**Background**

A small maker of rehabilitation equipment supplies gait-research clinics. It needs a lower limb rehabilitation exoskeleton: a worn, battery-powered gait trainer that drives the hips and knees of people who cannot walk unaided. The wearer balances on crutches. One therapist fits it to several wearers a day, often from a wheelchair.

**Goals**

- Fit wearers of up to 100 kg: hip to knee 390 to 460 mm, knee to ankle 390 to 470 mm, hip breadth 340 to 420 mm. Settings change by hand and must not slip in use.
- Each hip and knee gives 107 N m at peak and 45 N m continuously, and reaches 130 degrees/s.
- Hip: 95 degrees of flexion, 15 of extension. Knee: straight to 100 degrees. Ankle: toe up 12, toe down 20.
- Help the wearer to rise from a seat.
- One hour of walking on a charge.
- Either side opens without tools for a transfer from a wheelchair.
- For transport it comes apart with hand tools into loads of at most 12 kg.

**Constraints**

- 50 a year; parts for at most EUR 20,000 each.
- At most 27 kg with batteries.
- At most 750 mm wide at any setting, for doorways. The unit on the back is at most 140 mm deep.
- 50.4 V nominal supply, below 60 V when charged.
- One foot carries 1,000 N, in shoes up to 90 mm wide at the instep.
- One stop control removes all drive torque and holds the joints, without software. A helper can then free them even if main power is dead.
- Travel stays limited if software fails.
- Dry indoor use on hard floors. It will be assessed to IEC 80601-2-78.

**Design reasoning**

**What the legs ask of the drives**

1. *A level leg sets the hip's peak.* At 460 and 470 mm, the leg of a 100 kg wearer held straight and level needs (10 × 0.20 + 4.65 × 0.66 + 1.45 × 1.01) × 9.81 = 64 N m. The machine's own leg, about 7.4 kg centred 0.52 m out, adds 38. That makes 102 N m of the 107, so mass far down the leg is costly.

2. *Rising asks for more than the brief's peak.* About 105 kg sits above the knees. Half of it, 515 N, acting 0.3 m behind the knee, gives 155 N m a knee. I keep 107 and let the wearer's arms on crutches or armrests do the rest. A larger gear would add weight at four joints.

**One drive for four joints**

3. *Motor and gear sit on the joint.* Motors in the back unit with cables to the knees would lighten the legs, but the cables would need resetting at every change of leg length. A two-stage planetary gear would stack two gear sets in line. A size 20 strain wave set has a toothed ring only 7.5 mm long and leaves its axis open for wiring.

4. *The numbers close.* A 0.75 N m frameless motor × 100 × 0.7 gives 52 N m. Its 1.53 N m gives 107, and it can peak at 2.3. The gear is rated at exactly 107. At 150 degrees/s the motor turns at 2,500 rpm.

5. *A crossed roller bearing carries the link.* It is 70 × 86 × 8 mm. A 90 N m sideways moment loads it with 2 × 90 / 0.078 = 2.3 kN, against 19 kN static.

6. *Hips and knees share the gear, shaft, carrier, bell and link head.* That gives runs of 200 a year instead of two designs at 100, which serves the cost limit. Only the drum housings, their plates, the limit reflectors and the rubber harness bushes differ.

**Lengths held by teeth**

7. *Toothed locks, not friction clamps.* A hand torque of 2 N m on an M8 knob clamps with 2 / (0.2 × 0.008) = 1,250 N. Two faces at 0.15 friction hold 375 N. The machine alone weighs about 240 N, and heel strikes or a sagging wearer add to it. So a steel block with round teeth at 5 mm pitch drops into notches in a 36 × 15 mm slider of 7075 aluminium.

8. *Overlap is set at the longest setting.* The thigh goes from 370 to 490 mm and keeps 98 mm of slider in its housing. The shank goes from 355 to 525 mm and keeps 83 mm. Acetal liners guide both.

**A hip that opens, yields sideways and stays stiff**

9. *The arm swings out by 90 degrees* on an 8 mm ball lock pin, once a sprung bolt is drawn back. If the pin alone took the hip's torque, its 20 mm bush would see 6 × 107,000 / (8 × 20²) = 200 MPa at the edges. So a finger of the pelvic slider, 16 × 20 mm, lies inside the shut arm. With the leg's weight its root takes about 120 N m, or 113 MPa. Sideways twist must still be added to that.

10. *The leg hangs on a fore-and-aft pin* with 4 degrees outward and 0.5 inward. A rigid bracket would force every sway of the pelvis into the frame. The 10 mm pin runs in two flanged bushes, 27.9 mm over all: 6 × 107,000 / (10 × 27.9²) = 82 MPa at their edges. A rib across the clevis stops the sideways swing.

**A light foot**

11. *The ankle is sprung, not driven.* A drive of 1.55 kg there would add 1.55 × 9.81 × 0.93 = 14 N m to the level leg. That makes 116 N m, beyond the hip's peak. Two elastomer springs, each 19 mm from the pivot, give about 2 N m a degree. Past some 7.5 degrees one lifts off and the other gives half.

12. *The foot plate is 11 mm of 7075* over a 5 mm rubber sole. The strap anchors leave 100 mm between them for the shoe.

**A shallow back unit**

13. *Two 25.2 V, 5.7 Ah packs lie side by side, in series.* They give 50.4 V (58.8 charged) and 287 Wh. Stacked, with chassis, leads and shell, they would need about 13 + 116 + 11 + 3 = 143 mm. As laid out, the shell is 101 mm deep and the width knobs reach 125.

**Stopping, holding, freeing**

14. *The stop button works by wiring.* One contact drops the contactor. Another cuts the supply of all gate drivers and brake switches. Spring-applied brakes of 1.5 N m then hold 150 N m at each joint. The gear is rated only to 107, so a stop in mid-rise still needs the wearer's arms. If they give way, each knee takes 155 N m, of which the brake feels about 155 / 100 × 0.7 = 1.1 N m, since the gear's friction helps it. The gear's maker must confirm the 155 as a momentary load, or the wearer could drop.

15. *A reserve battery frees the joints.* With the stop pressed, a second, sunken button opens all four brakes. At 3 A, 0.35 Ah lasts about 7 minutes. Each coil then takes about 19 W, against 1.5 W when held open in normal use, so the brake's maker must say how long it stands that.

16. *Hip and knee travel has three limits:* the joint encoder, an optical sensor, and a steel post that meets a lug 2 degrees past the range.

**Wiring through moving joints**

17. Each harness runs along the pelvic slider, round the swing pin, through a coupler in the arm and down to the hip's drive board. From there a 4 mm harness passes the spinning shaft inside a guard tube that turns with the joint, with 0.6 mm of air round it. It feeds the knee's board, and a 3 mm lead runs on to the foot sensors.

**Making 50 a year**

- Most loaded pieces: milled or turned from 7075, with steel for pins, bolts, rotor shafts and the leg locks' teeth. There are no casting or forging tools to pay off.
- Leg and ankle covers: PA12, printed from powder. Box shells: PETG, printed from filament. A mould at, say, EUR 20,000 would add EUR 400 to each of the first 50 machines.
- Chassis, lids, cuff bands and heel uprights: laser-cut, and bent or rolled where needed.
- Inside corners are mostly 3.5 mm or larger, for a 6 mm cutter.
- Bought: motors, gears, brakes, bearings, seals, encoders, packs, knobs, lock pins and foot straps.

**Assembly and service**

1. Build each joint outward from its housing: stator, rotor, carrier with brake, sensors, link head, gear, bell. Then fit its board.
2. Close slider, liners and lock into each link, and join the leg while threading the harness.
3. Build beam and electrics on the chassis, set it in the front shell, then add packs, sliders and rear shell.
4. Pin on the arms and hang the legs. Zero the encoders, and test stop and release.
5. To take a leg off, open the arm, unscrew its cover, unplug the coupler and pull the swing pin.

**Check against the brief**

- Fit: met. 370 to 490, 355 to 525, and 340 to 440 mm between the hip drums.
- Settings by hand, no slip: leg lengths and hip width have toothed locks, but the notches' 45 degree flanks push the teeth outward and only thread friction keeps the knobs tight. If they loosen in a walking test, they need a catch. The shin pads are clamped by friction; to be tested.
- Torque: 52 and 107 N m by rating; to be tested. The gear has no reserve above the peak.
- Speed: 150 degrees/s by rating; to be tested under load.
- Travel: met. Hip 108 and 21, knee −2 to 112, ankle 15 and 25 degrees.
- Rising: partly met. The arms supply roughly 48 N m a knee for the heaviest wearer. Does the buyer accept that share, or a heavier gear?
- One hour: to be tested; the packs allow a mean draw of 287 W.
- Transfer: met; the arm opens 90 degrees without tools.
- Transport: a leg with its arm is estimated below 10 kg, and the back unit below 25 − 2 × 7.4 = 10.2; to be weighed.
- Mass: estimated at 24 to 25 kg; to be weighed.
- Width: met by the drawn sizes, 638 mm at the widest setting with the legs hanging straight, and about 735 mm with both legs at full length and swayed fully out. Drums set as wide as 460 mm would bring the shank knobs to about 755 mm there, so the slots in the pelvic sliders stop them at 440. The 15 mm in hand are for play at the sideways stop; to be measured. Back unit: met, 125 mm.
- Supply: met, 50.4 V and 58.8 V charged.
- Foot: shoe width met. At 1,000 N on the forefoot the plate is estimated at 160 MPa; its fatigue at the holes and slots is still to be worked out, then tested. For dry hard floors the soles are rubber; their grip is to be tested.
- Stop, hold, release and travel limits: provided in hardware, but the hold in mid-rise isn't yet sure; to be tested and assessed to IEC 80601-2-78.
- Cost: not costed; the parts must be priced against the EUR 20,000 before release. The shared joint, printed covers and tool-free processes serve it.

Weak spots: with a flat outer face, the hollow arm is estimated at 225 MPa when one leg carries the machine and the wearer's swinging leg. That load returns at every step, and 7075-T6 endures only about 160 MPa in long reversed loading. So the outer face swells by 6 mm, which takes the walls behind plug and latch from 8 and 8.5 mm to 14 and 14.5, for 0.08 kg an arm. Even if the stress falls only in step with the thickness, 225 × 8.5 / 14.5 = 132 MPa is left. Notches and the anodised skin take their share of the 160. If that is more than 28 MPa the arm could fail, so their share must be worked out and the swell thickened to suit; the arm is tested first, in long reversed loading. That test, the answers of the gear's and brake's makers and the pricing of the parts hold up the release. At the narrowest setting only 42 mm lie between the feet, and about 21 mm when both legs are at full length and lean inward; drums set as close as 320 mm would leave 22 and 1. One foot can still catch the other there and trip the wearer; to be tried in walking. If it does, the inner strap anchors and plate edges must be slimmed.

design.py (build123d, millimetres) builds the pieces and their assembly, and ends with product, the parts list, where each made piece names the folder of its shop programs. Its other words: bodies: what moves as one, the first standing still; joins: how the copies of a body hold; joints: a tree, each at 0 in the pose drawn; stops: copies that meet at the end of a range; couples: gears, screws, belts and cables; followers: pushed along until they touch; springs: their two ends; cables: drawn only; order: each copy with the way it comes from, and how far; show: about six seconds of the product at work; bends: pressed aside as the other moves; carries: the load of its use; yearly: how many are made in a year; spec: the ratings, loads, sizes and flows of such a product; drives: what moves each axis; tools: tool points with their payload; balances: it walks, flies, swims or balances. Part 1 of 4:

FILE: design.py
"""Lower limb rehabilitation exoskeleton: driven hips and knees, sprung ankles, telescopic links, back box."""
import functools
import math
from collections import defaultdict

from build123d import *


# Leg pieces: x runs backward on the left leg, y up the link, z outward from the face next to the wearer.
# Box pieces: x runs to the wearer's right, y up from the hip axis, z backward from the box's front.

# ---- Skeleton
THIGH, ANKLE_HEIGHT = 430, 96
HALF_PELVIS = 175
BOX_BEHIND_HIP = 152
POSE = {"left": {"hip": 6.5, "knee": 41, "ankle": -2, "thigh": THIGH, "shank": 460},
        "right": {"hip": 10, "knee": 16.5, "ankle": 6.5, "thigh": THIGH, "shank": 470}}
HAND = {"left": 1, "right": -1}
RAISED_HIP = 55  # the sole is clear of the floor at any length
RATED_TORQUE, PEAK_TORQUE = 52, 107  # N m: 0.75 and 1.53 at the motor, times 100, at 70 per cent
WEARER_KG, LIMB_CENTRE = {"thigh": 10, "shank": 4.65, "foot": 1.45}, 0.43  # one leg of a wearer of 100 kg
RANGE = {"hip": (-21, 108), "knee": (-2, 112), "ankle": (-25, 15), "abduction": (-0.5, 4), "swing": (0, 90),
         "width": (-5, 45), "thigh": (370, 490), "shank": (355, 525), "shin pad": (0, 12)}
HIP_HEIGHT = (ANKLE_HEIGHT + THIGH * math.cos(math.radians(POSE["right"]["hip"]))
              + POSE["right"]["shank"] * math.cos(math.radians(POSE["right"]["ankle"])))

# ---- ISO metric screws
PITCH = {2.5: 0.45, 3: 0.5, 4: 0.7, 5: 0.8, 6: 1, 8: 1.25}
TAP_DRILL = {2.5: 2.05, 3: 2.5, 4: 3.3, 5: 4.2, 6: 5, 8: 6.8}
CLEARANCE = {2.5: 2.9, 3: 3.4, 4: 4.5, 5: 5.5, 6: 6.6, 8: 9}
CAP_HEAD = {2.5: 4.5, 3: 5.5, 4: 7, 5: 8.5, 6: 10}
HEX_KEY = {2.5: 2, 3: 2.5, 4: 3, 5: 4, 6: 5}
SUNK_HEAD = 2.24  # ISO 10642 head, in diameters
LEAD_IN, PRESS, PILOT, RUNNING, GLUE_LINE, PRINTED_PLAY = 0.4, 0.02, 0.01, 0.03, 0.05, 0.4  # the gear's pilots are gauged to H6 and h5
SLOT_LEAD_IN, HAND_LEAD_IN = 0.8, 1.5
CORNER = 3.5  # inside corners that a 6 mm cutter leaves

# ---- Joint drum
DRUM_D, DRUM_TOP, LID_T, LID_BEVEL = 100, 33, 2, 1.5
NECK_W, KNEE_NECK, HIP_NECK = 56, 90, 57
NECK_STEP_Y, NECK_STEP = 60, 2.5  # above the cap the knee's neck stands proud, with bevelled edges
LID_BOSSES = [(x, y) for x in (-26, 26) for y in (-26, 26)]
LID_SCREWS = {"hip": [(x, y) for x, y in LID_BOSSES if y < 0] + [(-17, 51), (17, 51)],
              "knee": LID_BOSSES + [(x, y) for x in (-23.5, 23.5) for y in (58, 85)]}
LID_BOSS_D = 9
BOARD_ROOM_D, BOARD_BOSS_D, BOARD_Z, FLOOR = 90, 6, 9.5, (11, 14)
INLET_BAY = {"hip": (13, 54), "knee": (14.5, 61)}  # half width and end of the room for the harness plug
DRIVE_BOARD_D, BOARD_EYE_D, BOARD_EYE_FLAT, BOARD_T = 88, 20, 9, 1.6
BOARD_SCREW_R, BOARD_SCREW_ANGLES = 40, (20, 160, 270)
PHASE_SLOT, PHASE_SLOT_W = ((-3, -30), (3, -30)), 6
MOTOR_TAILS, MOTOR_TAIL_D, MOTOR_PLUG_PITCH = 9, 1.3, 2  # three AWG 20 tails a phase, each in a contact of its own
BRAKE_LEAD_R, BRAKE_LEAD_ANGLE, BRAKE_GROOVE_Z = 39, 258, (31.5, 38.6)
BRAKE_HOLE_D, SENSOR_HOLE_D = 6, 5  # the plugs pass
SENSOR_R, SENSOR_ANGLES, READER_SIZE, LIMIT_SENSOR_SIZE = 41.7, (0, 180), (6, 9, 5.4), (6, 9, 4.6)
SENSOR_FOOT, SENSOR_EARS, SENSOR_PILOT_L = (19, 1.5), [(0, -7), (0, 7)], 2
CODE_RING_D, CODE_RING_BORE, CODE_RING_Z, REFLECTOR_T, REFLECTOR_KEY_W, REFLECTOR_KEY_R = 88, 82, 35, 0.3, 3.4, 46.5
STATOR_D, STATOR_BORE, STATOR, WINDING = 70, 51, (20, 30), 5  # frameless motor 70 x 10
STATOR_SEAT_D, ROTOR_BORE, ROTOR, AIR_GAP = 70.05, 40, (18, 32), 0.6
BALL_BORE, BALL_D, BALL_W, REAR_BEARING, FRONT_BEARING = 15, 24, 5, 14, 46  # 6802 bearings
BALL_SEAT_D, REAR_JOURNAL_D, FRONT_JOURNAL_D, END_PLAY = 23.99, 15.01, 14.99, 0.1  # M7, m5 and g6
MAGNET_D, MAGNET_BORE, MAGNET = 30, 14, (10, 12.5)
SHAFT, SHAFT_BORE, HUB_SEAT_D, WAVE_SEAT_D = (11, 65.5), 9, 17, 13
BRAKE_FLATS, BRAKE_FLATS_FROM, WAVE_FLATS = 16, 36, 12  # across the two flats that drive each hub
FLAT_PLAY = 0.12  # off the shaft's flats, which only drive: its round seats centre the hubs
WAVE_LEAD_IN, WAVE_RELIEF_D, WAVE_RELIEF_Z = 0.3, 50, 54.5  # the generator stops on the shaft's shoulder, 0.9 clear of the carrier
SHAFT_SEAL_D, SEAL_W, SEAL_LIP, SEAL_BACK = 21, 3, 0.3, 0.1  # lip and back are squeezed by so much
CARRIER_D, CARRIER, CARRIER_SCREW_R, SHOULDER_D = 96, (29, 55), 42.5, 75
BRAKE_D, BRAKE, BRAKE_SCREW_R, BRAKE_SCREW_Z, BRAKE_DISC_D = 58, (34, 46), 25.5, 38.5, 44
ROLLER_BORE, ROLLER_D, ROLLER, OUTPUT_SEAL_D = 70, 86, (40, 48), 80  # crossed roller bearing
SPLINE_D, SPLINE, SPLINE_SCREW_R, GEAR_PITCH_D = 70, (55, 62.5), 31, 50.8  # strain wave set, size 20
WAVE, CUP_BOSS, CUP_BOSS_D, CUP_BORE, CUP_SCREW_R = (55.4, 62.2), (79.5, 83.8), 32, 16, 12
GEAR_RING_D, GEAR_RING_TOP, CLAMP_RING, CLAMP_HUB_D = 76, 65, (76.8, 86), 12
SHIM = (ROLLER[1], ROLLER[1] + 0.5)  # the gap is gauged, and the next thicker grade nips the roller bearing
GUARD_STOCK_D, GUARD_D, GUARD_BORE, GUARD = 8, 7.8, 7, (22.2, 77.5)  # ground true; it stands free in the shaft, with 0.6 of air all round
HARNESS_BUSH_D, HARNESS_BUSH_L, HARNESS_BUSH_Z = 8, 4, (16.7, 78.5)  # one fixed and one turning: the harness twists between them, where it is straight
GUIDE_FLANGE_D, GUIDE_CONE_D, GUIDE_NOSE_D, GUIDE_END, GUIDE_ROOM_D, GUIDE_ROOM_END = 21.6, 13.6, 10, 21.7, 11.5, 22.5
OUTLET_Z, CABLE_BEND = 4.3, 3.1  # where the harness leaves the board, and a cable's bend radius in diameters
HEAD_D, HEAD, HEAD_TAIL_W, HEAD_TAIL = 104, (36.5, 51), 52, 100
BELL_SCREW_R, BELL_RIM_D, BELL_FLANGE, BELL_D, BELL_STEP, BELL_NOSE_D, BELL_TOP = 47.5, 102.5, 55, 85, 72, 58, 88.8
HEAD_BOLTS = [(x, y) for x in (-16, 16) for y in (-67, -91)]
HEAD_DOWELS = [(0, -67), (0, -91)]
HARNESS_D = {"pelvis": 5, "thigh": 4, "shank": 3}
CLIP_SCREW, CLIP_T, CLIP_LEGS, CLIP_W, CLIP_REACH = (10, -79), 1.2, 2.6, 10, 8  # nylon P-clip; its reach is from the cable to the screw
OVER_TRAVEL, POST_HALF = 2, 6  # degrees: from a range's end to its hard stop, and from the stop post's middle to its face
POST_R, POST_STEM, POST_CROWN, POST_Z = 46.2, (10, 5.5), (45, 50.7), (15, DRUM_TOP + 0.1, HEAD[0] - 0.3)
STOP_LUG_R, STOP_LUG_Z = (45.4, 50.9), DRUM_TOP + 0.3
CAP_D, CAP, CAP_WALL = 110, (33.6, 97), 2
CAP_FLUTE, CAP_FLUTE_W, CAP_FLUTE_DEPTH = (45, 75), 7, 0.8
CAP_HEXAGON, TRIM_W, TRIM_T = (37, 19, 36.5), 3.5, 1.5  # half width, half top side, half height

# ---- Telescopic links
LINK_W = {"thigh": 60, "shank": 52}
LINK_END = {"thigh": -278, "shank": -321}
LINK_KNOB = {"thigh": -265, "shank": -305}
KNOB_TURN = {"left thigh": 62, "right thigh": 5, "left shank": -46, "right shank": -12, "left width": 0, "right width": 0}
KNOB_TOP = {"thigh": 99, "shank": 85}
LINK_TOP, PLATE_T, LINK_Z = -58, 4, 30
CHANNEL_W, CHANNEL_Z = 40, 24
PLATE_SCREWS = {"thigh": [(x, y) for x in (-25, 25) for y in (-74, -154, -273)],
                "shank": [(x, y) for x in (-23, 23) for y in (-63, -267)]}
COVER_SCREWS = {"thigh": [(x, y) for x in (-34.6, 34.6) for y in (-74, -154, -273)],
                "shank": [(x, y) for x in (-23, 23) for y in (-188, -287)]}
COVER_SEAT = {"thigh": PLATE_T, "shank": LINK_Z}
SLIDER_W, SLIDER_Z, SLOT_W = 36, (7, 22), 13
SLIDER_TOP = {"thigh": 310, "shank": 287}
TOOTH_PITCH, TOOTH_R, NOTCH_DEPTH, NOTCH_HALF = 5, 2, 1.5, 12.3
TOOTH_BASE = TOOTH_R - NOTCH_DEPTH  # from the notched face to the face that the teeth stand on
TANG_END, TANG_SCREWS = 56, [(x, y) for x in (-3, 11.5) for y in (65, 82)]
GROOVE_X, GROOVE_W = -11.5, 5.5
SLIDER_GROOVE = {"thigh": (GROOVE_W, 5), "shank": (4, 3.5)}  # width and depth
CABLE_EXIT = {"thigh": (243, 261), "shank": (233, 245)}
LINER_L, LINER_ABOVE_KNOB, LINER_TAB, TAB_L, TAB_TOP = 80, 50, 1.5, 10, 10.2
LOCK_W, LOCK_L, LOCK_TOP, LOCK_TEETH, LOCK_LIFT, NUT_TOP = 28, 21, 32, 4, 2.5, 15
LOCK_ROWS = [(way * (SLOT_W / 2 + 0.5), way * (NOTCH_HALF - 0.1)) for way in (-1, 1)]
LOCK_COIL = {"wire": 0.9, "outer": 12, "active_coils": 3, "free_length": 18, "fitted_length": 8}
COVER_WALL, STRIP_T, PEG_D = 2.2, 2.1, 3.2
PEG_FLOAT = 1  # each way along the cover, for a strip's end pegs
# y, half width at the rim, rim, half width at the crease, crease, ridge
COVER_ROWS = {"thigh": [(-42, 39, 6, 34, 50, 74), (-75, 39, 6, 32.5, 62, 81), (-110, 39, 6, 32, 63, 80), (-170, 39, 6, 32, 58, 75),
                        (-225, 39, 6, 31.5, 51, 68), (-279, 39, 6, 31, 42, 57)],
              "shank": [(-42, 29.5, 12, 29, 66, 80), (-110, 29.5, 12, 29, 61, 76), (-180, 29.5, 12, 29, 54, 70),
                        (-250, 29.5, 12, 29, 46, 62), (-323, 29.5, 12, 29, 36, 51)]}
GLAND_AT, GLAND_SEAT = (-214, 38), 34.5

# ---- Cuffs
CUFF_AT = {"thigh": -218, "shank": -120}
SADDLE_W, SADDLE_L, SADDLE_T, CUFF_SEAT, CUFF_H = 68, 72, 10, -18, 44
SADDLE_SCREWS = [(x, y) for x in (-23, 23) for y in (-30, 30)]
CUFF_ROWS, SADDLE_COLUMNS, CUFF_COLUMNS = (-5.5, 5.5), range(-25, 26, 10), (-5, 5, 15, 25)
BAND_T, BAND_START, BAND_BEND, BAND_R, BAND_SWEEP, BAND_CORNER = 5, -33, 32, 67, 140, 6
LINING_HOLE_D, LINING_ROWS, LINING_X, LINING_ANGLES = 3, (-16, 16), -27, (45, 134)  # the padding is fixed here
SHIN_PIN, SHIN_ARM_T, SHIN_MIDDLE, GATE_X, TENON_H = (-58, -33), 7, -83, (-80, -72), 20
GATE_KEY, GATE_RIB = 5.5, 2  # a cut corner of the tenon passes a rib in the slot, so the gate goes on one way only
GATE_SLOT, GATE_SLOT_W = (SHIN_MIDDLE - RANGE["shin pad"][1] + 0.25, SHIN_MIDDLE - 0.25), 6.5
SHIN_PAD_R, SHIN_PAD_X, SHIN_PAD_SIZE = 60, -66, 80
SHIN_PAD_HOLES = [(y, SHIN_MIDDLE + z) for y in (-27, 27) for z in (-21, 17)]  # the padding is fixed here

# ---- Ankle and foot
ANKLE_Z, ANKLE_COVER_Z, ANKLE_COVER_BEVEL = (-3, 32), 44, 2
ANKLE_MIDDLE = sum(SLIDER_Z) / 2
FORK_TOP, FORK_FLOOR, ANKLE_SEAM, FOOTBED, SOLE_TOP = 26, -22.5, -27, -80, -91
FORK_HALF, BLOCK_HALF = (16, 33), (33, 38)
ANKLE_PIN_D, ANKLE_PIN_L, ANKLE_PIN_THREAD = 12, 34.9, 11
BUSH_D, BUSH_L, BUSH_FLANGE_D, BUSH_FLANGE_T = 14, 7, 20, 1  # flanged bush ISO 3547
FORK_SLOT = (SLIDER_Z[0] - BUSH_FLANGE_T - 0.05, SLIDER_Z[1] + BUSH_FLANGE_T + 0.05)
ANKLE_HUB_R, WING_HALF, WING_Y = 12, 27, (-8, 16)  # the slider's wings press on the springs
ANKLE_STOP_R, ANKLE_STOP_D, ANKLE_STOP_L = 19, 8, 32
BUFFERS, BUFFER_D, BUFFER_L, BUFFER_BORE = [(x, ANKLE_MIDDLE) for x in (-19, 19)], 16, 50, 18  # the bore leaves room to bulge
BUFFER_PRELOAD = 2.5  # the pair gives 2 N m a degree
BUFFER_SEAT = WING_Y[0] + BUFFER_PRELOAD - BUFFER_L
ANKLE_LEAD = [(GROOVE_X, 42), (-14, 28), (-14, 0), (0, -15)]  # round the stop pin and the bush, and out under the pivot
LEAD_WELL, LEAD_WELL_D, LEAD_SLEEVE, FOOT_LEAD_HOLE = (0, 10.5), 9, (-57.5, FORK_FLOOR), (4, 12)
FOOT_BOLTS, FOOT_BOLT_SEAT = [(x, z) for x in (-21, 21) for z in (1.7, 27.3)], FOOTBED - 4.8
UPPER_COVER_SCREWS = [(-14.5, 8), (14.5, 8), (0, -17)]
BLOCK_SCREW_X = (-15.5, 15.5)
LOWER_COVER_SCREWS = [(x, y) for x in BLOCK_SCREW_X for y in (-35, -71)]
LEDGE_SCREWS, LEDGE_W = [(x, -68) for x in BLOCK_SCREW_X], 14
APRON_SCREWS, APRON_Z = [(x, -34) for x in BLOCK_SCREW_X], -5.5
FOOT_EDGES = (-149, -21)  # the plate and its sole run out under both strap anchors
FOOT_OUTLINE = [(-155, -48, 43), (-108, -36, 6), (-100, FOOT_EDGES[1], 6), (-58, FOOT_EDGES[1], 30), (-28, 8, 30), (-28, 33, 3), (28, 33, 3), (28, -42, 18),
                (81, -49, 37), (81, -126, 39), (-8, -131, 40), (-36, FOOT_EDGES[0], 12), (-102, FOOT_EDGES[0], 30), (-155, -131, 42)]
SOLE_OUTLINE = [*FOOT_OUTLINE[:3], (28, FOOT_EDGES[1]), *FOOT_OUTLINE[6:]]  # without the tab under the ankle
FOOT_SLOTS = [(-113, -105), (-86, -116), (-86, -63), (-60, -116), (-60, -63), (-34, -115), (-34, -64), (-12, -66)]
FOOT_HOLES = [(-136, -106), (-136, -79), (-113, -60), (-12, -112), (22, -62), (22, -112), (68, -88)]
FILM_D, FILM_T, FILM_TAIL, FILM_X, FILM_Z = 18.3, 0.5, (7, 16), (-73, 34), -89.5  # forefoot and heel sensors, flush in closed pockets
TAIL_GROOVE, LEAD_BORE_D, LEAD_BORE_Y, LEAD_BORE = (3.5, 1.2), 6, (FOOTBED + SOLE_TOP) / 2, (-27, 33)  # their leads leave through the middle of the tab
UPRIGHTS = [(61, -117, -50), (61, -59, -130)]  # x, z, turn
UPRIGHT_LEG, UPRIGHT_R, UPRIGHT_CORNERS = 44, 5, (4, 8)
UPRIGHT_W, UPRIGHT_T, UPRIGHT_FOOT, UPRIGHT_BEND, UPRIGHT_SCREWS = 28, 4, 24, 95, [(-7, 18), (7, 18)]
ANCHOR_X, ANCHOR_T, ANCHOR_TOP, ANCHOR_RAMP, ANCHOR_BEVEL = (-96, -40), 14, -60, (6, 2), 2
STRAP_X, STRAP_SCREW_Y, LADDER_W, LADDER_END = -61, -70, 17, -79
ANCHOR_SCREWS, ANCHOR_SCREW_SEAT, ANCHOR_THREAD = (STRAP_X - 14.5, STRAP_X + 14.5), -70, 7.2
STRAP_PIN_D, STRAP_PIN_L, STRAP_PIN_HEAD = 6, 11, (10, 1.5)  # a plain barrel through both cheeks
STRAP_MIDDLE, STRAP_HALF = sum(FOOT_EDGES) / 2, (FOOT_EDGES[1] - FOOT_EDGES[0] - ANCHOR_T) / 2

# ---- Pelvic frame
ARM_Y, ARM_T, ARM_END, ARM_END_R, ARM_COVER_T = (86, 135), 24, 177, (10, 12), 2.5
ARM_SWELL, ARM_SWELL_T = (36, 144), 6  # the outer face swells behind plug and latch, where the arm's twist returns at every step
CLEVIS_HALF, CLEVIS_END, CLEVIS_R, TONGUE_HALF, TONGUE_TOP, CLEVIS_ROOF = 30, 62, 10, 13, 103.5, 106
CLEVIS_GAP = TONGUE_HALF + BUSH_FLANGE_T  # the bushes' flanges take the thrust between tongue and cheeks
ABDUCTION_PIN, ABDUCTION_HEAD_D = (77, 14), 13.6
ABDUCTION_PIN_D, ABDUCTION_PIN_L, ABDUCTION_HEAD_T, ABDUCTION_THREAD = 10, 63, 1.5, 8  # its M4 thread takes a puller
ABDUCTION_BUSH_D, ABDUCTION_BUSH_L, ABDUCTION_FLANGE_D = 12, 12, 18  # flanged bush ISO 3547: 82 MPa at its edge under the hip's peak torque
RIB_Z, RIB_BOTTOM, RIB_CORNER = (10, 16), 99, 1.7  # the sideways stop: a rib across the clevis, in a groove of the tongue
RIB_GROOVE = [z + (TONGUE_TOP - ABDUCTION_PIN[0]) * math.tan(math.radians(end)) for z, end in zip(RIB_Z, RANGE["abduction"])]
PAD_T, PAD_Z = 3, (18.7, 23.3)
ARM_SEAM_X, ARM_SEAM_R, ARM_SEAM_DEPTH = 31, 0.75, 0.25
BELT_HOLES_X, BELT_HOLES_Y = (-7.5, 7.5), {"tongue": 94, "arm": 117}
ARM_COVER_SCREWS = [(39, 95), (39, 128), (72, 128), (106, 128), (146, 128), (146, 95)]
SWING_PIN, SWING_PIN_D, LUG_Y, LUG_R, WASHER_T = (163, 10), 8, (102, 122), 10, 2
SWING_BUSH_D, RING_PIN_D = 10, 6
WASHER_PLAY = 0.3  # over each nylon thrust washer, whose thickness strays by 0.2
FINGER_TIP, FINGER_Z = 114, 16  # the lug runs on as a finger that lies in the arm and takes the hip's torque off the pin
FINGER_ROOT_R = 7.5  # on both sides of the finger, whose load reverses at every step
BOLT_AT, BOLT_D, BOLT_PLAY, BOLT_L, BOLT_FLAT, BOLT_X, BOLT_BORE = (108.5, SWING_PIN[1]), 8, 0.05, 40, 3, 83, 6  # its spring lies in its bore
LATCH_TAB_END = 146
LATCH_X, LATCH_LEG, LATCH_W, LATCH_TRAVEL, LATCH_SPRING, LATCH_SCREW_Y = 103, 10, 14.6, 10, (71, 97), 86.5
LATCH_FLOOR, LATCH_ROOT_R, LATCH_PLAY = 15.5, 4, 0.3  # the wall behind the latch's slot carries the arm's twist
LATCH_COIL = {"wire": 0.6, "outer": 5.6, "active_coils": 18, "free_length": 36, "fitted_length": LATCH_SPRING[1] - LATCH_SPRING[0]}
HARNESS_Y, HARNESS_WAY, HIP_GROOVE_X, HIP_GROOVE_FLOOR = {"slider": 112, "arm": 118.7}, 6.6, -5, 7.2
ARM_FLOOR, COUPLER_X, COUPLER_Y, COUPLER_T, COUPLER_W = ARM_T - 2, (33, 50, 58), 115.5, 8.3, 19  # socket's back, its mouth, plug's back
COUPLER_WELL = (43, 68, 89.5, 132)  # finger and thumb pinch the plug and its latch here, and draw it back
WELL_R, WELL_FLOOR = 12, 16  # only as deep as the plug's latch, so that the arm is strong without its cover
BAR_X, BAR_END, BAR_SHOULDER, BAR_STOP = (165, 177), -158, -5, (100, 98)
BEAM_HALF, BEAM_Y, BEAM_Z, JAW_W, JAW_Y, JAW_Z = 129, (72, 166), (13, 33), 24, (123, 162), (25, 39)
JAW_TEETH, JAW_ROW, JAW_HEEL = 3, (124.5, 131.5), 6
BEAM_SCREWS = [(x, y) for x in (-94, -40, 40, 94) for y in (79, 143)] + [(x, y) for x in (-117, 117) for y in (79, 158)]
BOX_KNOBS, SLEEVE_D, SLEEVE_WALL, SLEEVE_L = [(-114, 147), (114, 147)], 16, 3, 56

# ---- Back box
BOX_HALF, BOX_TOP, BOX_SHOULDER, BOX_WAIST, BOX_BOTTOM, BOX_FOOT = 133, 338, 322, 60, -48, 88
BOX_SEAM, BOX_DEPTH, BOX_WALL, CROWN_R, CROWN_EDGE_R = 70, 101, 3, 370, 5.5
BACK_STRIP = [(68, -24, 55), (115.5, 40, 90), (115.5, 107, 9), (73, 127, 24), (73, 181, 24), (115.5, 201, 9), (115.5, BOX_TOP)]
BACK_STRIP_W, BACK_STRIP_TOP = 5, 313
VENTS, VENT_PITCH, VENT_W, VENT_Y = 7, 20, 10, (212, 278)
STOP_BUTTON = (70, 329, 40)
RELEASE_BUTTON, RELEASE_L = (0, 329.5, 50), 22  # sunk in a well on the box's top, where no palm can press it
FITTING_Z = 33
FITTING_Y = {"gauge": 266, "power": 228, "charge": 194, "data": 271, "service": 236, "buzzer": 197}
FLANGE_SCREWS = {"charge": [(-17, 0), (17, 0)], "data": [(-13, 0), (13, 0)], "service": [(x, y) for x in (-14, 14) for y in (-14, 14)]}
FLANGE_T, DATA_BODY = 2.5, (16, 16)
ELBOW_Y, ELBOW_D = 15, 22
BOX_SLANT = math.degrees(math.atan2(BOX_HALF - BOX_FOOT, BOX_WAIST - BOX_BOTTOM))
ELBOW_X = BOX_HALF - (BOX_WAIST - ELBOW_Y) * math.tan(math.radians(BOX_SLANT))
SHELL_SCREW_X, SHELL_SCREW_Z, SHELL_SCREW_Y = (-30, 30), 63, (BOX_BOTTOM, 331.5)
CHASSIS_Z, CHASSIS_BOTTOM = (8, 13), -23
CHASSIS_SCREWS = [(-108, 303), (108, 303), (-110, 58), (110, 58)]
PACK_VOLTS, BATTERY, BATTERY_AT = 50.4, (72, 96, 58), [(-36, 24), (36, 24)]
RESERVE = (68.6, 20.6, 54.6)  # it lies between the ribs under the packs, in front of the rear shell's lugs
STRAP_T, STRAP_Y, STRAP_HOLE_D, BATTERY_SCREWS = 1.5, (8, 48), 5, [(x, y) for x in (-88, 88) for y in (16, 40)]
FAN_AT, FAN_SIZE, FAN_T, FAN_PITCH = (0, 245), 60, 15, 50
FAN_SCREWS = [(FAN_AT[0] + x * FAN_PITCH / 2, FAN_AT[1] + y * FAN_PITCH / 2) for x in (-1, 1) for y in (-1, 1)]
CONTACTOR_AT, CONTACTOR_EARS = (0, 186), [(-25, 0), (25, 0)]
RESISTOR_AT, RESISTOR_EARS = (0, 300), [(-9.15, -9.9), (9.15, 9.9)]
BOARDS = {"Power board": ((-67, 240), (66, 124)), "Main board": ((67, 230), (62, 104))}  # middle, size
BOARD_HOLE_INSET, STANDOFF_H, FUSE_AT = 4.5, 8, (2, -35)

# ---- Plugs on the boards: the middle of each mouth
DRIVE_PLUGS = {"in": (0, 37), "out": (0, 17), "motor": (0, -23), "encoder": (35, 0), "limit": (-35, 0), "brake": (-15.5, -31.5)}
POWER_PLUGS = {"battery": (0, -54), "left leg": (-20, -38), "right leg": (20, -38), "contactor": (20, -18), "charge": (-22, -18),
               "power": (-26, 6), "gauge": (-26, 44), "coil": (26, 2), "fan": (26, 16), "main": (26, 36), "stop": (-8, 55), "resistor": (12, 55),
               "reserve": (-22, 30), "release": (4, 30)}
MAIN_PLUGS = {"supply": (-23, 27), "data": (23, 22), "service": (23, -12), "right crutch": (12, -44), "left crutch": (-12, -44),
              "left pack": (-24, -18), "right pack": (-24, -29)}
FAN_PLUG_PITCH = 2.54  # Molex KK 254


# ---- Sketches and features

PLAN, END = Plane.XZ, Plane.YZ  # sketches in (x, z) at a height y, and in (y, z) at a place x


def polar(r, angle):
    return r * math.cos(math.radians(angle)), r * math.sin(math.radians(angle))


def bolt_circle(r, count, start=0.0):
    return [polar(r, start + 360 * k / count) for k in range(count)]


def shifted(points, by):
    return [(x + by[0], y + by[1]) for x, y in points]


def both_sides(points):
    """A symmetric outline from its right half."""
    return [*points, *[(-p[0], *p[1:]) for p in reversed(points) if p[0]]]


def outline(points):
    """A polygon; a third number rounds that corner."""
    with BuildSketch() as sketch:
        Polygon(*[p[:2] for p in points], align=None)
        for x, y, radius in [p for p in points if len(p) > 2 and p[2]]:
            fillet(sketch.vertices().sort_by_distance((x, y, 0))[0], radius)
    return sketch.sketch


def rect(x0, x1, y0, y1, radius=0.0):
    with BuildSketch() as sketch:
        with Locations(((x0 + x1) / 2, (y0 + y1) / 2)):
            Rectangle(abs(x1 - x0), abs(y1 - y0))
        if radius:
            fillet(sketch.vertices(), radius)
    return sketch.sketch


def centred(width, height, radius=0.0, at=(0, 0)):
    return rect(at[0] - width / 2, at[0] + width / 2, at[1] - height / 2, at[1] + height / 2, radius)


def discs(d, points=((0, 0),), bore=0.0):
    with BuildSketch() as sketch:
        with Locations(*points):
            Circle(d / 2)
            if bore:
                Circle(bore / 2, mode=Mode.SUBTRACT)
    return sketch.sketch


def slots(width, *spans):
    """Round-ended slots, each from centre to centre."""
    with BuildSketch() as sketch:
        for a, b in spans:
            with Locations(((a[0] + b[0]) / 2, (a[1] + b[1]) / 2)):
                SlotCenterToCenter(math.dist(a, b), width, rotation=math.degrees(math.atan2(b[1] - a[1], b[0] - a[0])))
    return sketch.sketch


def hexagon(across_flats):
    with BuildSketch() as sketch:
        RegularPolygon(across_flats / 2, 6, major_radius=False)
    return sketch.sketch


def level(plane, at):
    return plane.offset(at * sum(plane.z_dir))


def pad(sketch, start, end, plane=Plane.XY, mode=Mode.ADD):
    extrude(level(plane, min(start, end)) * sketch, abs(end - start), dir=plane.z_dir * sum(plane.z_dir), mode=mode)


def pocket(sketch, start, end, plane=Plane.XY):
    pad(sketch, start, end, plane, Mode.SUBTRACT)


def holes(d, points, start, end, plane=Plane.XY):
    pocket(discs(d, points), start, end, plane)


def tapped(d, points, start, end, plane=Plane.XY):
    """Blind threads, drilled two pitches deeper."""
    holes(d, points, start, end, plane)
    holes(TAP_DRILL[d], points, end, end + math.copysign(2 * PITCH[d], end - start), plane)


def sink(mouth, d, points, face, way, plane=Plane.XY):
    """A 90 degree countersink or lead-in from mouth down to d; way is the side on which the metal lies."""
    inward = plane.z_dir * sum(plane.z_dir) * way
    with Locations(*[Plane(level(plane, face).from_local_coords(p), z_dir=inward).location for p in points]):
        Cone(mouth / 2, d / 2, (mouth - d) / 2, align=(Align.CENTER, Align.CENTER, Align.MIN), mode=Mode.SUBTRACT)


def countersunk(d, points, start, end, plane=Plane.XY):
    holes(CLEARANCE[d], points, start, end, plane)
    sink(SUNK_HEAD * d, CLEARANCE[d], points, start, math.copysign(1, end - start), plane)


def seat(d, points, start, end, plane=Plane.XY):
    """A bored or reamed hole with a lead-in."""
    holes(d, points, start, end, plane)
    sink(d + 2 * LEAD_IN, d, points, start, math.copysign(1, end - start), plane)


def flared(start, end, mouth, floor, lead_in):
    """A slot's section as (depth, across), with a lead-in at both lips."""
    inside = mouth + math.copysign(lead_in, floor - mouth)
    return [(mouth, start - lead_in), (inside, start), (floor, start), (floor, end), (inside, end), (mouth, end + lead_in)]


def swapped(points):
    return [(b, a) for a, b in points]


def sector(radii, start, end):
    with BuildSketch() as sketch:
        add(discs(2 * radii[1], bore=2 * radii[0]))
        Polygon((0, 0), *[polar(2 * radii[1], angle) for angle in (start, (start + end) / 2, end)], align=None, mode=Mode.INTERSECT)
    return sketch.sketch


def row(count, middle=0.0):
    return [middle + TOOTH_PITCH * (k - (count - 1) / 2) for k in range(count)]


def notch(half):
    """The hollow of a notch along x under z = 0: flanks at 45 degrees that lead a tooth in, and a round root."""
    flank = TOOTH_R * math.sqrt(0.5)
    with BuildSketch() as section:
        with BuildLine():
            Polyline((flank, TOOTH_BASE - flank), (2 * flank, TOOTH_BASE), (-2 * flank, TOOTH_BASE), (-flank, TOOTH_BASE - flank))
            ThreePointArc((-flank, TOOTH_BASE - flank), (0, -NOTCH_DEPTH), (flank, TOOTH_BASE - flank))
        make_face()
    with BuildPart() as hollow:
        pad(section.sketch, -half, half, END)
        for way in (-1, 1):
            revolve(level(END, way * half) * (section.sketch & rect(0, TOOTH_PITCH, -TOOTH_R, TOOTH_R)), Axis((way * half, 0, 0), (0, 0, -way)), 180)
    return hollow.part


def chamfered(profile):
    """A turned profile (diameter, z, chamfer) as plain corners (radius, z)."""
    corners, out = [Vector(p[0] / 2, p[1]) for p in profile], []
    for k, p in enumerate(profile):
        here = corners[k]
        near = (corners[k - 1], corners[(k + 1) % len(corners)])
        out += [here + (other - here).normalized() * p[2] for other in near] if len(p) > 2 else [here]
    return [(v.X, v.Y) for v in out]


def turned(profile, mode=Mode.ADD):
    revolve(Plane.XZ * outline(chamfered(profile)), Axis.Z, mode=mode)


def mirrored(part):
    """The piece for the right leg."""
    with BuildPart() as other:
        add(part)
        mirror(about=Plane.YZ, mode=Mode.REPLACE)
    return other.part


def make_ring(d, bore, start, end):
    with BuildPart() as ring:
        pad(discs(d, bore=bore), start, end)
    return ring.part


def make_spring(coil):
    return make_ring(coil["outer"], coil["outer"] - 2 * coil["wire"], 0, coil["fitted_length"])


def spring_pocket(at, top):
    holes(LOCK_COIL["outer"] + 0.5, [at], top - LOCK_COIL["fitted_length"], top)


CENTRE = [(0, 0)]
BOARD_SCREWS = [polar(BOARD_SCREW_R, a) for a in BOARD_SCREW_ANGLES]
SENSOR_HOLES = [polar(SENSOR_R, a) for a in SENSOR_ANGLES]
SENSOR_SCREWS = [ear for at in SENSOR_HOLES for ear in shifted(SENSOR_EARS, at)]
BRAKE_LEAD = polar(BRAKE_LEAD_R, BRAKE_LEAD_ANGLE)
CARRIER_SCREWS = bolt_circle(CARRIER_SCREW_R, 8, 22.5)
BRAKE_SCREWS = bolt_circle(BRAKE_SCREW_R, 3, 90)
SPLINE_SCREWS = bolt_circle(SPLINE_SCREW_R, 12)
CUP_SCREWS = bolt_circle(CUP_SCREW_R, 8, 22.5)
BELL_SCREWS = bolt_circle(BELL_SCREW_R, 8)
CLIP_X = {link: CLIP_SCREW[0] - CLIP_REACH - HARNESS_D[link] / 2 for link in LINK_W}
TAIL_ENDS = (FILM_X[0] + FILM_TAIL[1], FILM_X[1] - FILM_TAIL[1])
ANKLE_STOP = polar(ANKLE_STOP_R, 90 + sum(RANGE["ankle"]) / 2)
# A hip's stop post swings between the link head's two lugs above the axis, a knee's below it
POST_ANGLES = {joint: {swing: middle + swing * sum(RANGE[joint]) / 2 for swing in (-1, 1)} for joint, middle in (("hip", 90), ("knee", 270))}
LUG_GAP = {joint: (RANGE[joint][1] - RANGE[joint][0]) / 2 + OVER_TRAVEL + POST_HALF for joint in POST_ANGLES}


# ---- Joint module, the same at hips and knees

def keyhole(d, width, length, end_radius, root_radius):
    """A disc with a neck that runs to y = length."""
    with BuildSketch() as sketch:
        Circle(d / 2)
        add(rect(-width / 2, width / 2, 0, length))
        fillet([v for v in sketch.vertices() if abs(abs(v.X) - width / 2) < 0.01 and abs(v.Y - length) > 0.01], root_radius)
        fillet([v for v in sketch.vertices() if abs(v.Y - length) < 0.01], end_radius)
    return sketch.sketch


def drum_outline(joint):
    with BuildSketch() as sketch:
        add(keyhole(DRUM_D, NECK_W, KNEE_NECK if joint == "knee" else HIP_NECK, 2, 5.5))
        if joint == "hip":
            half = TONGUE_HALF - 0.05
            add(rect(-half, half, 0, TONGUE_TOP, 2))
            fillet([v for v in sketch.vertices() if abs(v.Y - HIP_NECK) < 0.01 and abs(v.X) < TONGUE_HALF], CORNER)
    return sketch.sketch


def board_room(d, radius, *bosses):
    """A disc with a bay round each boss; bosses are given as (diameter, places)."""
    with BuildSketch() as sketch:
        Circle(d / 2)
        for boss_d, places in bosses:
            add(slots(boss_d, *[((x, y), (2 * x, 2 * y)) for x, y in places]), mode=Mode.SUBTRACT)
        fillet([v for v in sketch.vertices() if abs(math.hypot(v.X, v.Y) - d / 2) < 0.01 and abs(v.Y) > 1], radius)
    return sketch.sketch


def post_stem(play):
    return slots(POST_STEM[1] - play, [(way * (POST_STEM[0] - POST_STEM[1]) / 2, POST_R) for way in (-1, 1)])


def drum_housing(joint):
    bay_half, bay_end = INLET_BAY[joint]
    with BuildPart() as housing:
        pad(drum_outline(joint), LID_T, DRUM_TOP)
        # the board stands on three bosses, clear of the floor
        pocket(board_room(BOARD_ROOM_D, CORNER, (LID_BOSS_D, LID_BOSSES)), LID_T, BOARD_Z)
        pocket(board_room(BOARD_ROOM_D - 1, CORNER, (LID_BOSS_D + 1, LID_BOSSES), (BOARD_BOSS_D, BOARD_SCREWS)), BOARD_Z, FLOOR[0])
        pocket(rect(-bay_half, bay_half, 30, bay_end, CORNER), LID_T, BOARD_Z)
        # carrier pilot, stator seat, rear bearing seat and magnet room
        turned([(0, FLOOR[0]), (MAGNET_D + 1, FLOOR[0]), (MAGNET_D + 1, MAGNET[1] + 0.5), (BALL_D - 2, MAGNET[1] + 0.5), (BALL_D - 2, REAR_BEARING),
                (BALL_SEAT_D, REAR_BEARING), (BALL_SEAT_D, REAR_BEARING + BALL_W, LEAD_IN), (BALL_D + 12, REAR_BEARING + BALL_W), (BALL_D + 12, FLOOR[1]),
                (STATOR_D - 2, FLOOR[1]), (STATOR_D - 2, STATOR[0]), (STATOR_SEAT_D, STATOR[0]), (STATOR_SEAT_D, CARRIER[0], LEAD_IN),
                (CARRIER_D, CARRIER[0]), (CARRIER_D, DRUM_TOP), (0, DRUM_TOP)], Mode.SUBTRACT)
        for angle in POST_ANGLES[joint].values():  # for the stop post of a left and of a right leg
            pocket(Rot(0, 0, angle - 90) * post_stem(0), POST_Z[0], DRUM_TOP)
        tapped(4, CARRIER_SCREWS, CARRIER[0], 19.5)
        tapped(2.5, LID_SCREWS[joint], LID_T, 9)
        tapped(2.5, BOARD_SCREWS, BOARD_Z, 15)
        pocket(slots(PHASE_SLOT_W, PHASE_SLOT), *FLOOR)
        seat(SENSOR_HOLE_D, SENSOR_HOLES, CARRIER[0], FLOOR[0])
        tapped(2.5, SENSOR_SCREWS, CARRIER[0], 23.5)
        holes(BRAKE_HOLE_D, [BRAKE_LEAD], FLOOR[0], CARRIER[0])
    return housing.part


def belt_holes(piece):
    places = [(x, BELT_HOLES_Y[piece]) for x in BELT_HOLES_X]
    tapped(4, places, ARM_T, 12.5)
    sink(SUNK_HEAD * 4, 4, places, ARM_T, -1)


def make_hip_housing():
    with BuildPart() as housing:
        add(drum_housing("hip"))
        pocket(rect(-NECK_W, NECK_W, HIP_NECK, TONGUE_TOP), ARM_T, DRUM_TOP)
        pocket(slots(HARNESS_WAY, ((HIP_GROOVE_X, 40), (HIP_GROOVE_X, TONGUE_TOP))), LID_T, HIP_GROOVE_FLOOR)  # harness
        for way in (-1, 1):
            seat(ABDUCTION_BUSH_D, [ABDUCTION_PIN], way * (TONGUE_HALF - 0.05), 0, END)
        pocket(rect(RIB_BOTTOM - RIB_CORNER - 0.3, TONGUE_TOP, *RIB_GROOVE), -TONGUE_HALF, TONGUE_HALF, END)
        belt_holes("tongue")
    return housing.part


def make_knee_housing():
    half, top = SLIDER_W / 2 + 0.03, DRUM_TOP + NECK_STEP
    with BuildPart() as housing:
        pad(outline(both_sides([(NECK_W / 2, DRUM_TOP), (NECK_W / 2 - NECK_STEP, top)])), NECK_STEP_Y, KNEE_NECK, PLAN)
        pad(drum_outline("knee"), DRUM_TOP, top, mode=Mode.INTERSECT)
        add(drum_housing("knee"))
        pocket(rect(-half, half, TANG_END - 0.1, KNEE_NECK + 10, CORNER), LID_T, SLIDER_Z[1])
        tapped(4, TANG_SCREWS, SLIDER_Z[1], 29.2)
    return housing.part


def make_inner_plate(joint):
    with BuildPart() as plate:
        pad(drum_outline(joint), 0, LID_T)
        chamfer(plate.edges().group_by(Axis.Z)[0], LID_BEVEL)
        countersunk(2.5, LID_SCREWS[joint], 0, LID_T)
    return plate.part


# Turned profiles, outside then inside, each from its inner end outward: (diameter, z, chamfer)
CARRIER_PROFILE = ([(CARRIER_D - 0.04, CARRIER[0], LEAD_IN), (CARRIER_D - 0.04, DRUM_TOP), (SHOULDER_D, DRUM_TOP), (SHOULDER_D, ROLLER[0], LEAD_IN),
                    (ROLLER_BORE, ROLLER[0]), (ROLLER_BORE, CARRIER[1], LEAD_IN)],
                   [(STATOR_D + 0.3, CARRIER[0]), (STATOR_D + 0.3, 36.5), (BRAKE_D + 2, 36.5), (BRAKE_D + 2, FRONT_BEARING), (BALL_SEAT_D, FRONT_BEARING, LEAD_IN),
                    (BALL_SEAT_D, FRONT_BEARING + BALL_W), (SHAFT_SEAL_D, FRONT_BEARING + BALL_W), (SHAFT_SEAL_D, WAVE_RELIEF_Z, LEAD_IN),
                    (WAVE_RELIEF_D - 1, WAVE_RELIEF_Z), (WAVE_RELIEF_D, CARRIER[1])])
GEAR_RING_PROFILE = ([(GEAR_RING_D, SHIM[1], LEAD_IN), (GEAR_RING_D, GEAR_RING_TOP, LEAD_IN)],
                     [(SPLINE_D + PILOT, SHIM[1], LEAD_IN), (SPLINE_D + PILOT, SPLINE[1]), (53, SPLINE[1]), (53, GEAR_RING_TOP, LEAD_IN)])
BELL_PROFILE = ([(ROLLER_D - PILOT, SHIM[1], 0.3), (ROLLER_D - PILOT, HEAD[1]), (BELL_RIM_D, HEAD[1], LEAD_IN), (BELL_RIM_D, BELL_FLANGE, LEAD_IN), (BELL_D, BELL_FLANGE),
                 (BELL_D, BELL_STEP, 1.5), (BELL_NOSE_D, BELL_STEP), (BELL_NOSE_D, BELL_TOP, 3)],
                [(BELL_D - 4.5, SHIM[1], 0.3), (BELL_D - 4.5, BELL_STEP - 3), (BELL_NOSE_D - 5, BELL_STEP - 3, LEAD_IN), (BELL_NOSE_D - 5, CUP_BOSS[1]),
                 (CUP_BORE, CUP_BOSS[1], LEAD_IN), (CUP_BORE, BELL_TOP, 1)])
CLAMP_HUB = SHAFT[1] + SEAL_W  # its end backs the V-ring
CLAMP_RING_PROFILE = ([(CLAMP_HUB_D, CLAMP_HUB, LEAD_IN), (CLAMP_HUB_D, CLAMP_RING[0]), (CUP_BOSS_D, CLAMP_RING[0], LEAD_IN), (CUP_BOSS_D, CUP_BOSS[0], LEAD_IN),
                       (CUP_BORE - PILOT, CUP_BOSS[0]), (CUP_BORE - PILOT, CLAMP_RING[1], LEAD_IN)],
                      [(GUARD_D + RUNNING, CLAMP_HUB, LEAD_IN), (GUARD_D + RUNNING, GUARD[1]), (GUARD_BORE, GUARD[1]), (GUARD_BORE, HARNESS_BUSH_Z[1]),
                       (HARNESS_BUSH_D, HARNESS_BUSH_Z[1]), (HARNESS_BUSH_D, HARNESS_BUSH_Z[1] + HARNESS_BUSH_L), (CUP_BORE - 3, CLAMP_RING[1])])
SHAFT_PROFILE = ([(MAGNET_BORE - GLUE_LINE, SHAFT[0], 0.2), (MAGNET_BORE - GLUE_LINE, MAGNET[1]), (REAR_JOURNAL_D, MAGNET[1], 0.3),
                  (REAR_JOURNAL_D, REAR_BEARING + BALL_W), (HUB_SEAT_D, REAR_BEARING + BALL_W), (HUB_SEAT_D, STATOR[0]),
                  (ROTOR_BORE - 0.03, STATOR[0], LEAD_IN), (ROTOR_BORE - 0.03, ROTOR[1]), (ROTOR_BORE + 3, ROTOR[1]), (ROTOR_BORE + 3, ROTOR[1] + 1.2),
                  (HUB_SEAT_D - 0.03, ROTOR[1] + 1.2), (HUB_SEAT_D - 0.03, FRONT_BEARING - END_PLAY, LEAD_IN), (FRONT_JOURNAL_D, FRONT_BEARING - END_PLAY),
                  (FRONT_JOURNAL_D, WAVE[0], 0.2), (WAVE_SEAT_D - PILOT, WAVE[0]), (WAVE_SEAT_D - PILOT, SHAFT[1], LEAD_IN)],
                 [(GUIDE_ROOM_D, SHAFT[0], LEAD_IN), (GUIDE_ROOM_D, GUIDE_ROOM_END), (SHAFT_BORE, GUIDE_ROOM_END), (SHAFT_BORE, SHAFT[1], LEAD_IN)])

SHAFT_FLATS = [(BRAKE_FLATS, BRAKE_FLATS_FROM, FRONT_BEARING), (WAVE_FLATS, WAVE[0], SHAFT[1])]
CIRCLIP_GROOVE = (12.4, WAVE[1], WAVE[1] + 1.1)  # DIN 471, 13 x 1
ANKLE_PIN_PROFILE = ([(16, 0, LEAD_IN), (16, 2), (ANKLE_PIN_D - 0.03, 2), (ANKLE_PIN_D - 0.03, ANKLE_PIN_L, 0.8)], [(0, 0), (0, ANKLE_PIN_L)])
ABDUCTION_ROUNDS = [(ABDUCTION_PIN_D + PRESS, ABDUCTION_HEAD_T, CLEVIS_HALF - CLEVIS_GAP),  # pressed into the front cheek
                    (ABDUCTION_PIN_D - PILOT, CLEVIS_HALF - CLEVIS_GAP, ABDUCTION_PIN_L)]
ABDUCTION_GROOVE = (9.6, 2 * CLEVIS_HALF + 0.3, 2 * CLEVIS_HALF + 1.4)  # DIN 471, 10 x 1
BOLT_PROFILE = ([(BOLT_D - BOLT_PLAY, 0, 0.3), (BOLT_D - BOLT_PLAY, BOLT_L, 1)], [(0, 0), (0, BOLT_L)])


def revolved(profile):
    turned(profile[0] + profile[1][::-1])


def make_gear_carrier():
    half = POST_STEM[0] / 2 + 0.15
    with BuildPart() as carrier:
        revolved(CARRIER_PROFILE)
        countersunk(4, CARRIER_SCREWS, DRUM_TOP, CARRIER[0])
        tapped(3, SPLINE_SCREWS, CARRIER[1], 48)
        tapped(2.5, BRAKE_SCREWS, BRAKE[1], 51.5)
        for angle in [a for angles in POST_ANGLES.values() for a in angles.values()]:  # the stop post stands in one of these
            pocket(Rot(0, 0, angle - 90) * rect(-half, half, POST_R - POST_STEM[1] / 2 - 0.15, CARRIER_D, POST_STEM[1] / 2), CARRIER[0], DRUM_TOP)
        for way in (-1, 1):  # windows for the encoder's reader and the limit sensor
            pocket(rect(way * 37.8, way * 60, -SENSOR_FOOT[0] / 2 - 0.5, SENSOR_FOOT[0] / 2 + 0.5, 1.7), CARRIER[0], DRUM_TOP)
        for end, z in zip((BRAKE_LEAD_R + 1, 34.5), BRAKE_GROOVE_Z):  # brake leads
            pocket(slots(4, (polar(24, BRAKE_LEAD_ANGLE), polar(end, BRAKE_LEAD_ANGLE))), CARRIER[0], z)
    return carrier.part


def make_gear_ring():
    with BuildPart() as ring:
        revolved(GEAR_RING_PROFILE)
        holes(CLEARANCE[3], SPLINE_SCREWS, SPLINE[1], GEAR_RING_TOP)
    return ring.part


def make_output_bell():
    with BuildPart() as bell:
        revolved(BELL_PROFILE)
        holes(CLEARANCE[4], BELL_SCREWS, HEAD[1], BELL_FLANGE)
        holes(5, CUP_SCREWS, CUP_BOSS[1], BELL_TOP)
    return bell.part


def make_clamp_ring():
    with BuildPart() as ring:
        revolved(CLAMP_RING_PROFILE)
        holes(CLEARANCE[5], CUP_SCREWS, CLAMP_RING[0], CUP_BOSS[0])
    return ring.part


def make_rotor_shaft():
    with BuildPart() as shaft:
        revolved(SHAFT_PROFILE)
        pocket(discs(WAVE_SEAT_D + 1, bore=CIRCLIP_GROOVE[0]), *CIRCLIP_GROOVE[1:])
        holes(7.5, bolt_circle(14, 8), STATOR[0], ROTOR[1] + 2)  # lightening
        for across, *span in SHAFT_FLATS:
            for way in (-1, 1):
                pocket(rect(-across, across, way * (across - FLAT_PLAY) / 2, way * across), *span)
    return shaft.part


def reflector_key(play):
    return slots(REFLECTOR_KEY_W - play, [polar(r, SENSOR_ANGLES[1]) for r in (CODE_RING_D / 2 - 1, REFLECTOR_KEY_R)])


def make_limit_reflector(joint):
    """A bright arc as long as the joint's range, keyed in a stop lug: past either end the limit sensor sees dark. It is turned over for the other leg."""
    with BuildPart() as arc:
        pad(sector((CODE_RING_BORE / 2, CODE_RING_D / 2), *sorted(SENSOR_ANGLES[1] - end for end in RANGE[joint])), -REFLECTOR_T / 2, REFLECTOR_T / 2)
        pad(reflector_key(0.15), -REFLECTOR_T / 2, REFLECTOR_T / 2)
    return arc.part


def make_link_head():
    with BuildPart() as head:
        pad(keyhole(HEAD_D, HEAD_TAIL_W, -HEAD_TAIL, 6, 8), *HEAD)
        for way in (-1, 1):
            pad(sector(STOP_LUG_R, *sorted(90 + way * a for a in (LUG_GAP["hip"], 180 - LUG_GAP["knee"]))), STOP_LUG_Z, HEAD[0])
        pocket(reflector_key(0), STOP_LUG_Z, HEAD[0])
        pad(discs(CODE_RING_BORE - RUNNING), CODE_RING_Z - REFLECTOR_T, HEAD[0])  # centres the code ring and the reflector
        seat(OUTPUT_SEAL_D, CENTRE, CODE_RING_Z - REFLECTOR_T, HEAD[1])
        seat(ROLLER_D, CENTRE, HEAD[1], ROLLER[0])
        tapped(4, BELL_SCREWS, HEAD[1], 42)
        holes(4, [CLIP_SCREW], *HEAD)
        holes(CLEARANCE[6], HEAD_BOLTS, *HEAD)
        seat(5 + RUNNING, HEAD_DOWELS, *HEAD)
    return head.part


def make_stop_post():
    side = math.tan(math.radians(POST_HALF))
    with BuildPart() as post:  # the link head's lugs meet it face to face; it also clocks the carrier
        pad(post_stem(GLUE_LINE), *POST_Z[:2])
        pad(outline(both_sides([(y * side, y) for y in POST_CROWN])), *POST_Z[1:])
    return post.part


def cap_hexagon(grow):
    """The barrel-sided hexagon on a cap's face."""
    wide, side, high = CAP_HEXAGON
    corners = [(wide, 0), (side, high), (-side, high), (-wide, 0), (-side, -high), (side, -high)]
    with BuildSketch() as sketch:
        with BuildLine():
            for a, b in zip(corners, corners[1:] + corners[:1]):
                SagittaArc(a, b, -2)
        make_face()
        fillet(sketch.vertices(), 10)
        if grow:
            offset(amount=grow)
    return sketch.sketch


def cap_body(wall):
    with BuildPart() as body:
        loft([Plane.XY.offset(CAP[1] - wall - drop) * cap_hexagon(4 + 1.35 * drop - 0.35 * wall) for drop in (0, 16)], ruled=True)
        pad(discs(CAP_D - 2 * wall), CAP[0], CAP[1], mode=Mode.INTERSECT)
        pad(discs(CAP_D - 2 * wall), CAP[0], CAP[1] - wall - 16)
    return body.part


def make_joint_cap():
    with BuildPart() as cap:
        add(cap_body(0))
        add(cap_body(CAP_WALL), mode=Mode.SUBTRACT)
        inside, head = CAP_D / 2 - CAP_WALL + 0.5, HEAD_D / 2
        clip = outline([(inside, CAP[0]), (head + 0.6, CAP[0]), (head - 0.7, HEAD[0] - 1.1), (head - 0.7, HEAD[0] - 0.7), (head + 0.15, HEAD[0]),
                        (head + 0.15, BELL_FLANGE), (head - 2, BELL_FLANGE), (head - 2, BELL_FLANGE + 2), (inside, BELL_FLANGE + 5)])
        for angle in (18, 108, 153, 198, 333):  # clips that catch under the link head, ramped both ways
            revolve(Plane.XZ.rotated((0, 0, angle)) * clip, Axis.Z, 9)
        pocket(rect(-30, 30, -CAP_D, -30), CAP[0], HEAD[1] + 0.5)  # the link head's tail
        pocket(rect(-6, 6, CAP[0] - 5, 73, 4), -CAP_D, -45, PLAN)  # harness
        for angle in range(45, 360, 90):
            flute = Plane.XZ.rotated((0, 0, angle)).offset(CAP_D / 2 - CAP_FLUTE_DEPTH) * rect(-CAP_FLUTE_W / 2, CAP_FLUTE_W / 2, *CAP_FLUTE, 2)
            extrude(flute, CAP_WALL, mode=Mode.SUBTRACT)
        pocket(cap_hexagon(0.2) - cap_hexagon(-TRIM_W - 0.2), CAP[1] - 0.8, CAP[1])
    return cap.part


def make_cap_ring():
    with BuildPart() as ring:
        pad(cap_hexagon(0), 0, TRIM_T)
        pocket(cap_hexagon(-TRIM_W), 0, TRIM_T)
    return ring.part


def make_cap_bow():
    with BuildPart() as bow:
        pad(cap_hexagon(-7), 0, TRIM_T)
        pocket(cap_hexagon(-9.8), 0, TRIM_T)
        pocket(rect(-16, CAP_D, -CAP_D, CAP_D), 0, TRIM_T)
    return bow.part


def board_eye(play):
    """The hole in the drive board's middle; its flat clocks the harness guide."""
    with BuildSketch() as sketch:
        Circle(BOARD_EYE_D / 2 - play)
        add(rect(-BOARD_EYE_D, BOARD_EYE_D, -BOARD_EYE_D, play - BOARD_EYE_FLAT), mode=Mode.SUBTRACT)
        fillet(sketch.vertices().group_by(Axis.Y)[0], 2)
    return sketch.sketch


def make_harness_guide():
    """A fixed trumpet that takes the harness's whole bend from the board into the joint's axis, and holds its bush."""
    bend, face, back = CABLE_BEND * HARNESS_D["thigh"], BOARD_Z - BOARD_T, BOARD_Z - 0.1
    flare, lip = bend - HARNESS_D["thigh"] / 2 - 0.1, HARNESS_BUSH_Z[0] + HARNESS_BUSH_L
    throat, mouth = [(d / 2, OUTLET_Z + bend - math.sqrt(flare ** 2 - (bend - d / 2) ** 2)) for d in (HARNESS_BUSH_D, GUIDE_FLANGE_D - 1)]
    with BuildSketch() as way:
        with BuildLine():
            Polyline(mouth, (0, mouth[1]), (0, GUIDE_END), (GUARD_BORE / 2, GUIDE_END), (GUARD_BORE / 2, lip), (throat[0], lip), throat)
            RadiusArc(throat, mouth, -flare)
        make_face()
    with BuildPart() as guide:
        pad(discs(GUIDE_FLANGE_D), mouth[1], face)
        pad(board_eye(0.1), face, back)
        chamfer(guide.edges().group_by(Axis.Z)[-1], 0.3)
        turned([(0, back), (GUIDE_CONE_D, back), (GUIDE_NOSE_D, back + (GUIDE_CONE_D - GUIDE_NOSE_D) / 2), (GUIDE_NOSE_D, GUIDE_END, 0.3), (0, GUIDE_END)])
        revolve(Plane.XZ * way.sketch, Axis.Z, mode=Mode.SUBTRACT)
    return guide.part


def make_drive_board():
    with BuildPart() as board:  # seen from its parts' side, which faces the wearer
        pad(board_room(DRIVE_BOARD_D, 1.5, (LID_BOSS_D + 2, LID_BOSSES)), 0, BOARD_T)
        pocket(board_eye(0), 0, BOARD_T)
        holes(2.7, BOARD_SCREWS, 0, BOARD_T)
        pocket(slots(SENSOR_HOLE_D, *[((x, y), (2 * x, y)) for x, y in SENSOR_HOLES]), 0, BOARD_T)
        pocket(slots(PHASE_SLOT_W, PHASE_SLOT), 0, BOARD_T)
        holes(BRAKE_HOLE_D, [(-BRAKE_LEAD[0], BRAKE_LEAD[1])], 0, BOARD_T)
    return board.part


# ---- Thigh and shank

def make_link_housing(link):
    half, knob, channel = LINK_W[link] / 2, LINK_KNOB[link], CHANNEL_W / 2
    with BuildPart() as housing:
        pad(outline(both_sides([(half, LINK_END[link], 1), (half, LINK_TOP, 2), (21, -44)])), PLATE_T, HEAD[0])
        holes(DRUM_D + 4, CENTRE, PLATE_T, HEAD[0])
        pocket(rect(-half, half, LINK_END[link], -HEAD_TAIL - 1), LINK_Z, HEAD[0])
        pocket(rect(-channel, channel, LINK_END[link] - 10, LINK_TOP, 5.5), PLATE_T, CHANNEL_Z)
        pocket(rect(-15, 15, knob + 19, -HEAD_TAIL - 6, CORNER), CHANNEL_Z, LINK_Z)  # the harness travels here
        pocket(centred(LOCK_W + 0.2, LOCK_L + 0.2, CORNER, (0, knob)), CHANNEL_Z, LINK_Z)
        for y in (knob, knob + LINER_ABOVE_KNOB):  # for the tabs of lock nut and liners
            pocket(centred(CHANNEL_W + 7, TAB_L + 0.2, 1.7, (0, y)), PLATE_T, TAB_TOP)
        holes(6, HEAD_BOLTS, CHANNEL_Z, HEAD[0])
        seat(5 - PRESS, HEAD_DOWELS, HEAD[0], CHANNEL_Z)
        tapped(3, PLATE_SCREWS[link] + shifted(SADDLE_SCREWS, (0, CUFF_AT[link])), PLATE_T, 11)
        if link == "shank":
            holes(CLEARANCE[3], COVER_SCREWS[link], PLATE_T, LINK_Z)
    return housing.part


def make_closing_plate(link):
    half = LINK_W[link] / 2
    with BuildPart() as plate:
        pad(rect(-half, half, LINK_END[link], LINK_TOP, 1), 0, PLATE_T)
        pad(slots(8.6, *[((0, y), (x, y)) for x, y in COVER_SCREWS[link] + PLATE_SCREWS[link]]), 0, PLATE_T)  # ears
        holes(CLEARANCE[3], COVER_SCREWS[link] + PLATE_SCREWS[link] + shifted(SADDLE_SCREWS, (0, CUFF_AT[link])), 0, PLATE_T)
    return plate.part


def slot_ends(link):
    """Where the lock stands on the slider at the shortest and the longest setting."""
    return [length + LINK_KNOB[link] for length in RANGE[link]]


def notch_places(link):
    low, high = slot_ends(link)
    return row((high - low) // TOOTH_PITCH + LOCK_TEETH, (low + high) / 2)
